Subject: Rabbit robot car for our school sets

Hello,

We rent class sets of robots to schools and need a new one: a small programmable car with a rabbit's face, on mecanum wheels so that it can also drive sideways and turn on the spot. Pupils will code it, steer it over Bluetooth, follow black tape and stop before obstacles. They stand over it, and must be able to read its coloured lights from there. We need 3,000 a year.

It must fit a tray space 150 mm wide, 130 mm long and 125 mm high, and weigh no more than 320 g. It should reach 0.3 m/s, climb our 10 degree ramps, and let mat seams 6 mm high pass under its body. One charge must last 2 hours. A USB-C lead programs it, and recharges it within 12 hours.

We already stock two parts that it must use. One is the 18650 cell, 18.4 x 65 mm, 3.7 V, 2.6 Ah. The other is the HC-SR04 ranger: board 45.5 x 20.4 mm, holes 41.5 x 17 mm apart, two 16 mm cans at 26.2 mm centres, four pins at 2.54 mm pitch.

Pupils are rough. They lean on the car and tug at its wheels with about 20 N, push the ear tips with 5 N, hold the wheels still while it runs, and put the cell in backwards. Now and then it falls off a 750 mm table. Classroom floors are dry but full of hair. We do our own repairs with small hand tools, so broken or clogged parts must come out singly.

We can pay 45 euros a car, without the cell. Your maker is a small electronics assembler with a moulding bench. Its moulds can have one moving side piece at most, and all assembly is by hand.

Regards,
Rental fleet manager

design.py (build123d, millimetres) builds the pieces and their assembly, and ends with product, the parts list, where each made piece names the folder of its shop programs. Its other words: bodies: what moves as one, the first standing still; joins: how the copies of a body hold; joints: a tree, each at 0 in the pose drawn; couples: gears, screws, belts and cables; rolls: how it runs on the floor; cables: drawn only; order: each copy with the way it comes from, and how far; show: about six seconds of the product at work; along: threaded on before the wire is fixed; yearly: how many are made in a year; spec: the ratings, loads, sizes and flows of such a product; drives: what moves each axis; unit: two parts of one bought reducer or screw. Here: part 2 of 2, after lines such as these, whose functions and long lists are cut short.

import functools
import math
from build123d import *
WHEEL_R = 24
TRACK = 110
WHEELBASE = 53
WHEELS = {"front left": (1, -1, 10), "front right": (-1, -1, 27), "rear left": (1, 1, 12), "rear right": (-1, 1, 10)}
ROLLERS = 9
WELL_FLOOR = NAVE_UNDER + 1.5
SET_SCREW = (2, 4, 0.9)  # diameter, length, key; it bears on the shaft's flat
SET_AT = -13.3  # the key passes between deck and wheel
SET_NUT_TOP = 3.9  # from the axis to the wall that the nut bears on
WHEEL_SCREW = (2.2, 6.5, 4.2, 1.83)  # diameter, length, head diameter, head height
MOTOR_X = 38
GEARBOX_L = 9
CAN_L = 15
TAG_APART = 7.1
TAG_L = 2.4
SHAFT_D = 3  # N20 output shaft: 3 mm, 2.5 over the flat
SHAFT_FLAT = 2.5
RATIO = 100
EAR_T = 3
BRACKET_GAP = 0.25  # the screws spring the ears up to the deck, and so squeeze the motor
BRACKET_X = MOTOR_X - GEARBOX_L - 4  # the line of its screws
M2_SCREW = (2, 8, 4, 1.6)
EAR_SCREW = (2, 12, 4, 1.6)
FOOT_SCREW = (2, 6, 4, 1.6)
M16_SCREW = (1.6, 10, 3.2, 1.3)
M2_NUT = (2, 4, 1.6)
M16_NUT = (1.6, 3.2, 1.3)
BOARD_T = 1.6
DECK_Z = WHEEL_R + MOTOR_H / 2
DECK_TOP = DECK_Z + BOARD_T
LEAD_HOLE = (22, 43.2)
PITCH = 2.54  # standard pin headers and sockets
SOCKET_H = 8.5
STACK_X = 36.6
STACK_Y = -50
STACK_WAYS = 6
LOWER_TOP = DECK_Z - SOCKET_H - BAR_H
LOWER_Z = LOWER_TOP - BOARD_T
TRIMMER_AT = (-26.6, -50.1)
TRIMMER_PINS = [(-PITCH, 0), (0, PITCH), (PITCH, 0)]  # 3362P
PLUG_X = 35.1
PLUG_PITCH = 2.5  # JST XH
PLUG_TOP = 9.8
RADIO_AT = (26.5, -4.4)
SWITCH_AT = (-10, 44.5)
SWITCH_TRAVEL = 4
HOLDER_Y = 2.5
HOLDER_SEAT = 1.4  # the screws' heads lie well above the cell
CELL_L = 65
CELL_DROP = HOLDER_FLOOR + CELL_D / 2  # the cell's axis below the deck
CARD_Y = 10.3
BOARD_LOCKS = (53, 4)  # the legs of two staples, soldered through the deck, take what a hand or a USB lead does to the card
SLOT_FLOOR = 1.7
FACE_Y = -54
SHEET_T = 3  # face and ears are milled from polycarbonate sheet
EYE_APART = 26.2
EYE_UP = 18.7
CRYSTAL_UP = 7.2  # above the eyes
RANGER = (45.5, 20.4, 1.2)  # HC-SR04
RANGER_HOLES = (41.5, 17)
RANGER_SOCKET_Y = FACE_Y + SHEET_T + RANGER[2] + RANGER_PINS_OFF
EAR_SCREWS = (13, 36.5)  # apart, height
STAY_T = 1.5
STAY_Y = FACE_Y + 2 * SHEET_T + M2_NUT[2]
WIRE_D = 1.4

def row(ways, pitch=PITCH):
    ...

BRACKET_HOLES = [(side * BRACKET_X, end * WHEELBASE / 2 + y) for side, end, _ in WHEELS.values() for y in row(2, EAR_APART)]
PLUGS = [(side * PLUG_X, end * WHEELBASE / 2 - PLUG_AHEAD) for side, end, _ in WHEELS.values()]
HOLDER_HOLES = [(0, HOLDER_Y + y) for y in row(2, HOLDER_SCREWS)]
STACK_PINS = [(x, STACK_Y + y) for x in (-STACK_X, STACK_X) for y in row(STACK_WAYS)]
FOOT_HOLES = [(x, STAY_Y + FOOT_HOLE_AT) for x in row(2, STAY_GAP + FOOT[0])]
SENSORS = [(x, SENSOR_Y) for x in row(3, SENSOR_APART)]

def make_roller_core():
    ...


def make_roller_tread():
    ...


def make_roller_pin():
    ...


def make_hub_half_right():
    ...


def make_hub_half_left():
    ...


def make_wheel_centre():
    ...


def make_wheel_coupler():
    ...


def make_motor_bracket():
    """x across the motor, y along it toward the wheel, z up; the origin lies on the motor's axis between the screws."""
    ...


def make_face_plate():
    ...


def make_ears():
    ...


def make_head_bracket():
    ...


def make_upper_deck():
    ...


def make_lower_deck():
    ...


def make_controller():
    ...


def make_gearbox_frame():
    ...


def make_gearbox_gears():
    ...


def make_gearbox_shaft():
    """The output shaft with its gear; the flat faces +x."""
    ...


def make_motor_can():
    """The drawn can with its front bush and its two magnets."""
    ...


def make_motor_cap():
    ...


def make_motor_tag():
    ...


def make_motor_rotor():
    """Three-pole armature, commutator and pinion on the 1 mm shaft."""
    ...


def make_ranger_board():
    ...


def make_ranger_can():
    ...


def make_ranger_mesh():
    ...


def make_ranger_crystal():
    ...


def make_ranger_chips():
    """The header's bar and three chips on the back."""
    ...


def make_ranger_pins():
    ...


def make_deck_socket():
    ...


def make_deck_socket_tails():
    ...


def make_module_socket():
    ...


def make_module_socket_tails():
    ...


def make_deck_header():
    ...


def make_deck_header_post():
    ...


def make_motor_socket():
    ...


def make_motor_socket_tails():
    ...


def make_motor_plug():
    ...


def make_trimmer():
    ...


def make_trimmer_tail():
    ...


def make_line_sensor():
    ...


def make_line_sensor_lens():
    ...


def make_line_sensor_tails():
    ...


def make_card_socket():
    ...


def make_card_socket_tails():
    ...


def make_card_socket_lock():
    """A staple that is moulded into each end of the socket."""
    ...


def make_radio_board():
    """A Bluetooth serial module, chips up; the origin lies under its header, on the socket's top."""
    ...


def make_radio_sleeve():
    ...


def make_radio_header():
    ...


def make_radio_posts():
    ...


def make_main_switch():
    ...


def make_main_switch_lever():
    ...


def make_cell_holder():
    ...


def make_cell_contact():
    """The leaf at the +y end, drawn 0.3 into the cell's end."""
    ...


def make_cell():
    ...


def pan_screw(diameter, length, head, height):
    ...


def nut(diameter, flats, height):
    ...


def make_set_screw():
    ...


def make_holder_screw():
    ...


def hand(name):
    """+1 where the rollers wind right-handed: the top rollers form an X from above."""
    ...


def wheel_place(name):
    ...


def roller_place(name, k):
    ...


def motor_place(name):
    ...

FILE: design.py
def upright(y, z):
    """A flat piece that stands across the robot and faces forward, its back at y."""
    return Plane((0, y, z), x_dir=(1, 0, 0), z_dir=(0, -1, 0)).location


def hanging(x, y, z):
    return Pos(x, y, z) * Rot(0, 180, 0)


FACE_PLACE = upright(FACE_Y + SHEET_T, DECK_TOP)
RANGER_PLACE = FACE_PLACE * Pos(0, EYE_UP)
STAY_PLACE = Plane((0, STAY_Y, DECK_TOP), x_dir=(-1, 0, 0), z_dir=(0, 1, 0)).location
SET_PLACE = Plane((0, 0, SET_AT), x_dir=(0, 0, 1), z_dir=(1, 0, 0)).location  # in a wheel, z toward the set screw's key
CARD_PLACE = upright(CARD_Y + BOARD_T / 2, DECK_TOP + SLOT_FLOOR)
HOLDER_PLACE = hanging(0, HOLDER_Y, DECK_Z)
RADIO_PLACE = Pos(*RADIO_AT, DECK_TOP + SOCKET_H)
ROLLER_PLACES = [roller_place(name, k) for name in WHEELS for k in range(ROLLERS)]
MODULE_SOCKETS = [Pos(0, RANGER_SOCKET_Y, DECK_TOP) * Rot(0, 0, 90), Pos(*RADIO_AT, DECK_TOP)]
PLUG_PLACES = [Pos(x, y, DECK_TOP) * Rot(0, 0, 180 * (x > 0)) for x, y in PLUGS]
RANGER_SCREWS = [(x, y) for x in row(2, RANGER_HOLES[0]) for y in row(2, RANGER_HOLES[1])]
EAR_HOLES = [(x, EAR_SCREWS[1]) for x in row(2, EAR_SCREWS[0])]

if __name__ == "__main__":
    wheels = [wheel_place(name) for name in WHEELS]
    motors = [motor_place(name) for name in WHEELS]
    half_right, half_left = make_hub_half_right(), make_hub_half_left()
    core, tread, pin = make_roller_core(), make_roller_tread(), make_roller_pin()
    centre, coupler, bracket = make_wheel_centre(), make_wheel_coupler(), make_motor_bracket()
    frame, gears, shaft = make_gearbox_frame(), make_gearbox_gears(), make_gearbox_shaft()
    can, cap, tag, rotor = make_motor_can(), make_motor_cap(), make_motor_tag(), make_motor_rotor()
    eye, mesh, contact = make_ranger_can(), make_ranger_mesh(), make_cell_contact()
    wheel_screw, m2_screw, m16_screw, holder_screw = pan_screw(*WHEEL_SCREW), pan_screw(*M2_SCREW), pan_screw(*M16_SCREW), make_holder_screw()
    ear_screw, foot_screw, set_screw = pan_screw(*EAR_SCREW), pan_screw(*FOOT_SCREW), make_set_screw()
    m2_nut, m16_nut = nut(*M2_NUT), nut(*M16_NUT)
    assembly = Compound(children=[
        Pos(0, 0, DECK_Z) * make_upper_deck(),  # Upper deck-1
        Pos(0, 0, LOWER_Z) * make_lower_deck(),  # Lower deck-1
        CARD_PLACE * make_controller(),  # Controller-1
        FACE_PLACE * make_face_plate(),  # Face plate-1
        FACE_PLACE * Pos(0, 0, -SHEET_T) * make_ears(),  # Ears-1
        STAY_PLACE * make_head_bracket(),  # Head bracket-1
        *[Pos(side * BRACKET_X, end * WHEELBASE / 2, WHEEL_R) * Rot(0, 0, -90 * side) * bracket for side, end, _ in WHEELS.values()],  # Motor bracket
        *[wheel_place(name) * Rot(flip, 0, 0) * half_right for name in WHEELS if hand(name) > 0 for flip in (180, 0)],  # Hub half right
        *[wheel_place(name) * Rot(flip, 0, 0) * half_left for name in WHEELS if hand(name) < 0 for flip in (180, 0)],  # Hub half left
        *[at * centre for at in wheels],  # Wheel centre
        *[at * coupler for at in wheels],  # Wheel coupler
        *[at * Pos(0, 0, WELL_FLOOR) * wheel_screw for at in wheels],  # Wheel screw
        *[at * SET_PLACE * Pos(0, 0, SHAFT_FLAT - SHAFT_D / 2 + SET_SCREW[1]) * set_screw for at in wheels],  # Set screw
        *[at * core for at in ROLLER_PLACES],  # Roller core
        *[at * tread for at in ROLLER_PLACES],  # Roller tread
        *[at * pin for at in ROLLER_PLACES],  # Roller pin
        *[at * frame for at in motors],  # Gearbox frame
        *[at * gears for at in motors],  # Gearbox gears
        *[at * Pos(0, 0, MOTOR_X - TRACK / 2) * shaft for at in wheels],  # Gearbox shaft
        *[at * can for at in motors],  # Motor can
        *[at * cap for at in motors],  # Motor cap
        *[at * Pos(x, 0, -GEARBOX_L - CAN_L) * tag for at in motors for x in row(2, TAG_APART)],  # Motor tag
        *[at * rotor for at in motors],  # Motor rotor
        RANGER_PLACE * make_ranger_board(),  # Ranger board-1
        *[RANGER_PLACE * Pos(x, 0) * eye for x in row(2, EYE_APART)],  # Ranger can
        *[RANGER_PLACE * Pos(x, 0) * Rot(0, 0, 30) * mesh for x in row(2, EYE_APART)],  # Ranger mesh
        RANGER_PLACE * Pos(0, CRYSTAL_UP) * make_ranger_crystal(),  # Ranger crystal-1
        RANGER_PLACE * make_ranger_chips(),  # Ranger chips-1
        RANGER_PLACE * make_ranger_pins(),  # Ranger pins-1
        *[hanging(x, STACK_Y, DECK_Z) * make_deck_socket() for x in (-STACK_X, STACK_X)],  # Deck socket
        *[hanging(x, STACK_Y, DECK_Z) * make_deck_socket_tails() for x in (-STACK_X, STACK_X)],  # Deck socket tails
        *[Pos(x, STACK_Y, LOWER_TOP) * make_deck_header() for x in (-STACK_X, STACK_X)],  # Deck header
        *[Pos(x, y, LOWER_TOP) * make_deck_header_post() for x, y in STACK_PINS],  # Deck header post
        *[at * make_module_socket() for at in MODULE_SOCKETS],  # Module socket
        *[at * make_module_socket_tails() for at in MODULE_SOCKETS],  # Module socket tails
        *[at * make_motor_socket() for at in PLUG_PLACES],  # Motor socket
        *[at * make_motor_socket_tails() for at in PLUG_PLACES],  # Motor socket tails
        *[at * make_motor_plug() for at in PLUG_PLACES],  # Motor plug
        Pos(*TRIMMER_AT, DECK_TOP) * make_trimmer(),  # Trimmer-1
        *[Pos(*TRIMMER_AT, DECK_TOP) * Pos(x, y) * make_trimmer_tail() for x, y in TRIMMER_PINS],  # Trimmer tail
        *[hanging(x, y, LOWER_Z) * make_line_sensor() for x, y in SENSORS],  # Line sensor
        *[hanging(x, y, LOWER_Z) * make_line_sensor_lens() for x, y in SENSORS],  # Line sensor lens
        *[hanging(x, y, LOWER_Z) * make_line_sensor_tails() for x, y in SENSORS],  # Line sensor tails
        Pos(0, CARD_Y, DECK_TOP) * make_card_socket(),  # Card socket-1
        Pos(0, CARD_Y, DECK_TOP) * make_card_socket_tails(),  # Card socket tails-1
        *[Pos(x, CARD_Y, DECK_TOP) * make_card_socket_lock() for x in row(2, BOARD_LOCKS[0])],  # Card socket lock
        RADIO_PLACE * make_radio_board(),  # Radio board-1
        RADIO_PLACE * make_radio_sleeve(),  # Radio sleeve-1
        RADIO_PLACE * hanging(0, 0, PITCH) * make_radio_header(),  # Radio header-1
        RADIO_PLACE * hanging(0, 0, PITCH) * make_radio_posts(),  # Radio posts-1
        Pos(*SWITCH_AT, DECK_TOP) * make_main_switch(),  # Main switch-1
        Pos(*SWITCH_AT, DECK_TOP) * make_main_switch_lever(),  # Main switch lever-1
        HOLDER_PLACE * make_cell_holder(),  # Cell holder-1
        *[HOLDER_PLACE * Rot(0, 0, turn) * contact for turn in (0, 180)],  # Cell contact
        Pos(0, HOLDER_Y - CELL_L / 2, DECK_Z - CELL_DROP) * Rot(-90, 0, 0) * make_cell(),  # Cell-1
        *[Pos(x, y, DECK_TOP) * m2_screw for x, y in BRACKET_HOLES],  # Screw M2
        *[FACE_PLACE * Pos(x, y, SHEET_T) * ear_screw for x, y in EAR_HOLES],  # Ear screw
        *[hanging(x, y, DECK_Z) * foot_screw for x, y in FOOT_HOLES],  # Head bracket screw
        *[Pos(x, y, DECK_Z - BRACKET_GAP - EAR_T) * m2_nut for x, y in BRACKET_HOLES],  # Nut M2
        *[FACE_PLACE * Pos(x, y, -SHEET_T - M2_NUT[2]) * m2_nut for x, y in EAR_HOLES],  # Nut M2
        *[Pos(x, y, DECK_TOP) * m2_nut for x, y in HOLDER_HOLES],  # Nut M2
        *[STAY_PLACE * Pos(x, y, STAY_T) * m2_nut for x, y in EAR_HOLES],  # Nut M2
        *[Pos(x, y, DECK_TOP + STAY_T) * m2_nut for x, y in FOOT_HOLES],  # Nut M2
        *[at * SET_PLACE * Pos(0, 0, SET_NUT_TOP - M2_NUT[2]) * m2_nut for at in wheels],  # Nut M2
        *[hanging(x, y, DECK_Z - HOLDER_SEAT) * holder_screw for x, y in HOLDER_HOLES],  # Holder screw
        *[RANGER_PLACE * Pos(x, y, SHEET_T) * m16_screw for x, y in RANGER_SCREWS],  # Ranger screw
        *[RANGER_PLACE * Pos(x, y, -RANGER[2] - M16_NUT[2]) * m16_nut for x, y in RANGER_SCREWS],  # Ranger nut
    ])


# ================================================================ Product

def copies(piece, *numbers):
    return [f"{piece}-{n}" for n in numbers]


def unit(bought, **parts):
    """The parts of one bought unit: name=(material, finish, grams)."""
    return {name.replace("_", " "): {"bought": bought, "material": material, "finish": finish, "grams": grams} for name, (material, finish, grams) in parts.items()}


def hub_halves(name):
    """Inner and outer half of a wheel."""
    k = [other for other in WHEELS if hand(other) == hand(name)].index(name)
    return copies("Hub half right" if hand(name) > 0 else "Hub half left", 2 * k + 1, 2 * k + 2)


def roller_numbers(n):
    return range((n - 1) * ROLLERS + 1, n * ROLLERS + 1)


def deck_posts(n):
    return copies("Deck header post", *range((n - 1) * STACK_WAYS + 1, n * STACK_WAYS + 1))


def motor_parts(n):
    return [f"{part}-{n}" for part in ("Gearbox frame", "Gearbox gears", "Motor can", "Motor cap")] + copies("Motor tag", 2 * n - 1, 2 * n)


def set_nut(n):
    return f"Nut M2-{16 + n}"


def wheel_steps(n, name):
    """Built with the axle upright; each pin is pushed into its pocket and stays there. The set screw is drawn tight once the wheel is on its shaft."""
    out = [WHEELS[name][0], 0, 0]
    inner, outer = hub_halves(name)
    steps = [{"put": [f"Wheel coupler-{n}"]}, {"put": [set_nut(n)], "from": [-out[0], 0, 0], "travel": 10},
             {"put": [f"Set screw-{n}"], "from": list(Plane(wheel_place(name)).x_dir), "travel": 12}, {"put": [inner], "from": out, "travel": 25}]
    for k in roller_numbers(n):
        along = list(Plane(ROLLER_PLACES[k - 1]).z_dir)
        steps += [{"put": [f"Roller pin-{k}"], "from": along, "travel": 30},
                  {"group": f"roller {k}", "steps": [{"put": [f"Roller core-{k}"]}, {"put": [f"Roller tread-{k}"], "from": along, "travel": 25}]},
                  {"put": [f"@roller {k}"], "from": along, "travel": 30}]
    return steps + [{"put": [copy], "from": out, "travel": 20} for copy in (outer, f"Wheel centre-{n}", f"Wheel screw-{n}")]


def motor_lead(name, n, red):
    """From a motor's tag, in a loop under the deck, up through its hole and in an arch into the plug."""
    side, end, _ = WHEELS[name]
    axle, lane = end * WHEELBASE / 2, 1 if red else -1  # the red lead runs on the side away from the robot's middle
    tag_x = MOTOR_X - GEARBOX_L - CAN_L - TAG_L + WIRE_D / 2
    plug_x, plug_y = PLUGS[n - 1]
    arch = {"front left": 52.5, "front right": 59, "rear left": 47.5, "rear right": 52}[name] - 0.9 * lane
    hole_y = end * (LEAD_HOLE[1] + 0.8 * lane)
    top_y = plug_y + end * (3 + lane) if end < 0 else axle + 2 + lane
    through = [([tag_x, axle + end * lane * TAG_APART / 2, WHEEL_R - 0.75], [0.05, (0.6 if red else 0.35) * end, -1]),
               ([15.5 + 0.3 * lane, end * (36.5 + 2 * lane), 18.6 + 0.9 * lane], [0.6, 0.8 * end, 0.1 * lane]),
               ([LEAD_HOLE[0], hole_y, DECK_Z], [0, 0, 1]),
               ([18 + end + 0.3 * lane, end * (41 + 0.8 * lane), (DECK_TOP + arch) / 2], [0, -0.2 * end, 1]),
               ([27, top_y, arch], [1, 0.25 if end < 0 else -1, 0]),
               ([PLUG_X, plug_y + end * lane * PLUG_PITCH / 2, DECK_TOP + PLUG_TOP - 1], [0, 0, -1])]
    return {"d": WIRE_D, "finish": "red plastic" if red else "black plastic",
            "through": [["chassis", [side * p[0], p[1], p[2]], [side * d[0], d[1], d[2]]] for p, d in through]}


BLACK = "#141414 plastic"
ABOVE, BELOW, AHEAD, BEHIND = [0, 0, 1], [0, 0, -1], [0, -1, 0], [0, 1, 0]
NUMBERED = list(enumerate(WHEELS, 1))
RANGER_PARTS = ["Ranger board-1", "Ranger can-1", "Ranger can-2", "Ranger mesh-1", "Ranger mesh-2", "Ranger crystal-1", "Ranger chips-1", "Ranger pins-1"]

product = {
    "name": "Mecanum wheel rabbit robot car",
    "yearly": 3000,
    "pieces": {
        "Upper deck": {"folder": "upper_deck", "material": "FR4", "finish": "black"},
        "Lower deck": {"folder": "lower_deck", "material": "FR4", "finish": "black"},
        "Controller": {"folder": "controller", "material": "FR4", "finish": "black"},
        "Face plate": {"folder": "face_plate", "material": "PC", "finish": "#0c0c0c plastic"},
        "Ears": {"folder": "ears", "material": "PC", "finish": "#0c0c0c plastic"},
        "Head bracket": {"folder": "head_bracket", "material": "mild steel S235", "finish": "black paint"},
        "Motor bracket": {"folder": "motor_bracket", "material": "ABS", "finish": "white plastic"},
        "Hub half right": {"folder": "hub_half_right", "material": "ABS", "finish": BLACK},
        "Hub half left": {"folder": "hub_half_left", "material": "ABS", "finish": BLACK},
        "Wheel centre": {"folder": "wheel_centre", "material": "ABS", "finish": BLACK},
        "Wheel coupler": {"folder": "wheel_coupler", "material": "ABS", "finish": BLACK},
        "Roller core": {"folder": "roller_core", "material": "PP", "finish": "#55585a plastic"},
        "Roller tread": {"folder": "roller_tread", "material": "TPE", "finish": "black rubber"},
        "Roller pin": {"folder": "roller_pin", "material": "stainless spring steel 301", "finish": "stainless steel"},
        **unit("N20 micro metal gear motor with spur gearbox 100:1, 5 V, 145 rpm, 0.44 A stalled",
               Gearbox_frame=("brass", "brass", 2.4), Gearbox_gears=("steel", "steel", 0.5), Gearbox_shaft=("steel", "steel", 0.8), Motor_can=("steel", "zinc steel", 3.4),
               Motor_cap=("PA6", "black plastic", 0.2), Motor_tag=("brass", "tin", 0.01), Motor_rotor=("steel", "copper", 2.4)),
        **unit("ultrasonic ranger HC-SR04, 5 V, 15 mA", Ranger_board=("FR4", "#1c5a8c plastic", 2.2), Ranger_can=("aluminium", "aluminium", 2.2),
               Ranger_mesh=("steel", "#8c8c8c paint", 0.1), Ranger_crystal=("steel", "nickel", 0.5), Ranger_chips=("epoxy", "black plastic", 0.5), Ranger_pins=("brass", "tin", 0.2)),
        **unit("board socket strip, 6 ways, 2.54 pitch, 3 A", Deck_socket=("PBT", "black plastic", 0.4), Deck_socket_tails=("phosphor bronze", "tin", 0.1)),
        **unit("pin header 1x6, 2.54 mm pitch, straight, 2 mm bar", Deck_header=("PBT", "black plastic", 0.1), Deck_header_post=("brass", "tin", 0.04)),
        **unit("board socket strip, 4 ways, 2.54 pitch, 3 A", Module_socket=("PBT", "black plastic", 0.3), Module_socket_tails=("phosphor bronze", "tin", 0.07)),
        **unit("JST B2B-XH-A socket, 2 ways, 3 A", Motor_socket=("PA66", "white plastic", 0.2), Motor_socket_tails=("brass", "tin", 0.022)),
        **unit("JST XHP-2 plug with crimp contacts, 3 A", Motor_plug=("PA66", "white plastic", 0.2)),
        **unit("trimmer 3362P, 1 k", Trimmer=("PBT", "#2a8fe0 plastic", 0.4), Trimmer_tail=("copper", "tin", 0.007)),
        **unit("reflective infrared sensor TCRT5000", Line_sensor=("PC", "black plastic", 0.25), Line_sensor_lens=("epoxy", "#28508c plastic", 0.02), Line_sensor_tails=("copper", "tin", 0.03)),
        **unit("card-edge socket 2x18, 2.54 mm pitch, upright, surface mount, with polarising key and board locks", Card_socket=("PA9T", "black plastic", 4),
               Card_socket_tails=("phosphor bronze", "tin", 0.04), Card_socket_lock=("phosphor bronze", "tin", 0.1)),
        **unit("Bluetooth serial module JDY-31, 5 V, 8 mA", Radio_board=("FR4", "#7fa6b4 plastic", 2.2), Radio_sleeve=("PVC", "clear", 0.4),
               Radio_header=("PBT", "black plastic", 0.1), Radio_posts=("brass", "tin", 0.16)),
        **unit("slide switch SPDT 3 A, 12.7 x 6.9, 4 mm travel, lever 4", Main_switch=("zinc steel", "zinc steel", 1.54), Main_switch_lever=("POM", "black plastic", 0.3)),
        **unit("cell holder with spring clips, 1 x 18650, board pins", Cell_holder=("PP", "#222222 plastic", 6.5), Cell_contact=("spring steel", "nickel", 0.4)),
        "Cell": {"bought": "lithium-ion cell 18650, 3.7 V 2.6 Ah", "finish": "#20242c plastic", "material": "steel", "grams": 46},
        "Wheel screw": {"bought": "TAPPING 2.2x6.5", "finish": "blackened steel"},
        "Screw M2": {"bought": "ISO7045 M2x8", "finish": "nickel"},
        "Ear screw": {"bought": "ISO7045 M2x12", "finish": "nickel"},
        "Head bracket screw": {"bought": "ISO7045 M2x6", "finish": "blackened steel"},
        "Set screw": {"bought": "ISO4026 M2x4", "finish": "blackened steel"},
        "Nut M2": {"bought": "ISO4032 M2", "finish": "nickel"},
        "Holder screw": {"bought": "ISO10642 M2x5", "finish": "nickel"},
        "Ranger screw": {"bought": "ISO7045 M1.6x10", "finish": "nickel"},
        "Ranger nut": {"bought": "ISO4032 M1.6", "finish": "nickel"},
    },
    "bodies": {
        "chassis": ["Upper deck-1"],
        **{f"{name} wheel": [f"Gearbox shaft-{n}", f"Wheel coupler-{n}", *hub_halves(name), f"Wheel centre-{n}", f"Wheel screw-{n}", f"Set screw-{n}", set_nut(n),
                             *copies("Roller pin", *roller_numbers(n))] for n, name in NUMBERED},
        **{f"{name} rotor": [f"Motor rotor-{n}"] for n, name in NUMBERED},
        **{f"roller {k}": [f"Roller core-{k}", f"Roller tread-{k}"] for n, _ in NUMBERED for k in roller_numbers(n)},
        "switch lever": ["Main switch lever-1"],
    },
    "joins": [
        *[[f"Roller tread-{k}", f"Roller core-{k}", "overmould"] for n, _ in NUMBERED for k in roller_numbers(n)],
        *[[copy, "Upper deck-1", "solder"] for copy in (*copies("Motor socket tails", 1, 2, 3, 4), *copies("Deck socket tails", 1, 2), *copies("Module socket tails", 1, 2),
                                                         *copies("Cell contact", 1, 2), *copies("Trimmer tail", 1, 2, 3), "Card socket tails-1", *copies("Card socket lock", 1, 2), "Main switch-1")],
        *[[copy, "Lower deck-1", "solder"] for copy in (*deck_posts(1), *deck_posts(2), *copies("Line sensor tails", 1, 2, 3))],
        *[[f"{socket} tails-{n}", f"{socket}-{n}", "press"] for socket in ("Deck socket", "Module socket") for n in (1, 2)],
        ["Card socket tails-1", "Card socket-1", "press"],
        # Plugs, posts and card are held by their sockets' spring contacts, and pull out by hand
        *[[f"Motor plug-{n}", f"Motor socket-{n}", "press"] for n, _ in NUMBERED],
        *[[post, f"Deck socket-{n}", "press"] for n in (1, 2) for post in deck_posts(n)],
        ["Ranger pins-1", "Module socket-1", "press"], ["Radio posts-1", "Module socket-2", "press"], ["Controller-1", "Card socket-1", "press"],
        ["Cell-1", "Cell holder-1", "snap"],
    ],
    "joints": [
        *[{"name": f"{name} {part}", "type": "hinge", "on": "chassis", "moves": f"{name} {part}", "at": list(motor_place(name).position), "axis": [1, 0, 0]}
          for part in ("wheel", "rotor") for name in WHEELS],
        *[{"name": f"roller {k}", "type": "hinge", "on": f"{name} wheel", "moves": f"roller {k}", "at": list(ROLLER_PLACES[k - 1].position), "axis": list(Plane(ROLLER_PLACES[k - 1]).z_dir)}
          for n, name in NUMBERED for k in roller_numbers(n)],
        {"name": "main switch", "type": "slide", "on": "chassis", "moves": "switch lever", "at": [*SWITCH_AT, DECK_TOP + 8], "axis": [1, 0, 0], "range": [0, SWITCH_TRAVEL]},
    ],
    "couples": [{"follows": f"{name} rotor", "drive": f"{name} wheel", "ratio": RATIO, "between": [f"Motor rotor-{n}", f"Gearbox shaft-{n}"], "unit": True} for n, name in NUMBERED],
    "drives": [{"joint": f"{name} wheel", "by": [f"Motor can-{n}", f"Motor rotor-{n}"], "rated": 0.015, "peak": 0.07, "speed": 870} for n, name in NUMBERED],
    # It also runs sideways, with one diagonal pair of wheels against the other, and spins on the spot
    "rolls": {"along": AHEAD, "wheels": [[f"{name} wheel", *copies("Roller tread", *roller_numbers(n))] for n, name in NUMBERED]},
    # Charging: USB 5 V -> 0.5 A resettable fuse -> card socket -> TP4056 with a thermistor and two lamps, 0.3 A -> cell. USB feeds nothing else.
    # Supply: cell 3.7 V, 2.6 Ah -> 4 A resettable fuse -> reverse-polarity MOSFET -> power MOSFET, whose gate is all that the main switch carries;
    # 1.2 A running, 3.9 A for a moment if all motors start with the LEDs white and the cell low. A DW01A opens the return at 7 A or 2.4 V.
    # Three rails, each from its own MT3608: left motors and right motors 5.4 V, 0.26 A running and 0.9 A starting; logic 5 V, 0.22 A.
    # An SMAJ6.5A on each motor rail (left: D8, right: D9) clamps it at 8 V when the motors generate.
    # Motors: a DRV8838 each, by direction and PWM; 5 V and 0.13 A, 0.44 A stalled, which trips its 0.2 A resettable fuse; a red and a black lead.
    # Front left: U1, F2, socket J1; front right: U2, F3, J2; rear left: U8, F4, J3; rear right: U9, F5, J4.
    # Line sensors: 5 V, 50 mA through the deck headers; LM339 with the trimmer; controller pins A0 to A2.
    # Ranger: 5 V, 15 mA through its socket; pins D4 and D2. Radio: 5 V, 8 mA through its socket; pin D1, and D0, which it shares with USB through two diodes.
    # Controller and LEDs: 5 V, 0.15 A through the card socket; a limiter on the card holds all LEDs together to 0.1 A. The main switch cuts all three rails; there are no brakes or encoders.
    "cables": [motor_lead(name, n, red) for n, name in NUMBERED for red in (True, False)],
    "order": [
        {"put": ["Upper deck-1"]},
        {"put": ["Card socket-1", "Card socket tails-1", *copies("Card socket lock", 1, 2)], "from": ABOVE, "travel": 15},
        *[{"put": [f"Motor socket-{n}", f"Motor socket tails-{n}"], "from": ABOVE, "travel": 15} for n, _ in NUMBERED],
        *[{"put": [f"Module socket-{n}", f"Module socket tails-{n}"], "from": ABOVE, "travel": 15} for n in (1, 2)],
        {"put": ["Trimmer-1", *copies("Trimmer tail", 1, 2, 3)], "from": ABOVE, "travel": 15},
        {"put": ["Main switch-1", "Main switch lever-1"], "from": ABOVE, "travel": 15},
        *[{"put": [f"Deck socket-{n}", f"Deck socket tails-{n}"], "from": BELOW, "travel": 15} for n in (1, 2)],
        {"put": ["Cell holder-1", "Cell contact-1", "Cell contact-2"], "from": BELOW, "travel": 15},
        {"put": copies("Holder screw", 1, 2), "from": BELOW, "travel": 30},
        {"put": copies("Nut M2", 11, 12), "from": ABOVE, "travel": 15},
        *[step for n, _ in NUMBERED for step in (
            {"put": [*motor_parts(n), f"Gearbox shaft-{n}", f"Motor rotor-{n}"], "from": BELOW, "travel": 25},
            {"put": [f"Motor bracket-{n}"], "from": BELOW, "travel": 25},
            {"put": copies("Nut M2", 2 * n - 1, 2 * n), "from": BELOW, "travel": 25},
            {"put": copies("Screw M2", 2 * n - 1, 2 * n), "from": ABOVE, "travel": 20})],
        {"put": copies("Motor plug", 1, 2, 3, 4), "from": ABOVE, "travel": 15},
        *[step for n, name in NUMBERED for step in ({"group": f"{name} wheel", "steps": wheel_steps(n, name)},
                                                    {"put": [f"@{name} wheel"], "from": [WHEELS[name][0], 0, 0], "travel": 25})],
        {"group": "head", "steps": [
            {"put": ["Face plate-1"]},
            {"put": RANGER_PARTS, "from": BEHIND, "travel": 20},
            {"put": copies("Ranger screw", 1, 2, 3, 4), "from": AHEAD, "travel": 20},
            {"put": copies("Ranger nut", 1, 2, 3, 4), "from": BEHIND, "travel": 12},
            {"put": ["Ears-1"], "from": BEHIND, "travel": 12},
            {"put": copies("Ear screw", 1, 2), "from": AHEAD, "travel": 20},
            {"put": copies("Nut M2", 9, 10), "from": BEHIND, "travel": 12},
            {"put": ["Head bracket-1"], "from": BEHIND, "travel": 20},
            {"put": copies("Nut M2", 13, 14), "from": BEHIND, "travel": 12}]},
        {"put": ["@head"], "from": ABOVE, "travel": 20},
        {"put": copies("Head bracket screw", 1, 2), "from": BELOW, "travel": 30},
        {"put": copies("Nut M2", 15, 16), "from": ABOVE, "travel": 15},
        {"group": "sensor deck", "steps": [
            {"put": ["Lower deck-1"]},
            *[{"put": [f"Line sensor-{n}", f"Line sensor lens-{n}", f"Line sensor tails-{n}"], "from": BELOW, "travel": 12} for n in (1, 2, 3)],
            *[{"put": [f"Deck header-{n}", *deck_posts(n)], "from": ABOVE, "travel": 12} for n in (1, 2)]]},
        {"put": ["@sensor deck"], "from": BELOW, "travel": 20},
        {"put": ["Radio board-1", "Radio sleeve-1", "Radio header-1", "Radio posts-1"], "from": ABOVE, "travel": 15},
        {"put": ["Controller-1"], "from": ABOVE, "travel": 20},
        {"put": ["Cell-1"], "from": BELOW, "travel": 25},
    ],
    "show": [
        {"move": {"roll": 220}, "seconds": 2},
        {"light": True, "seconds": 0.6},
        {"move": {"roll": -80}, "seconds": 2.2},
        {"move": {"roll": 0}, "seconds": 0.9},
        {"move": {"main switch": SWITCH_TRAVEL}, "seconds": 0.4},
    ],
    "spec": {"grams": 280, "size": [135, 115, 111], "volts": 3.7, "watts": 4, "run_hours": 2},
}
product["pieces"]["Cell contact"]["flexible"] = True
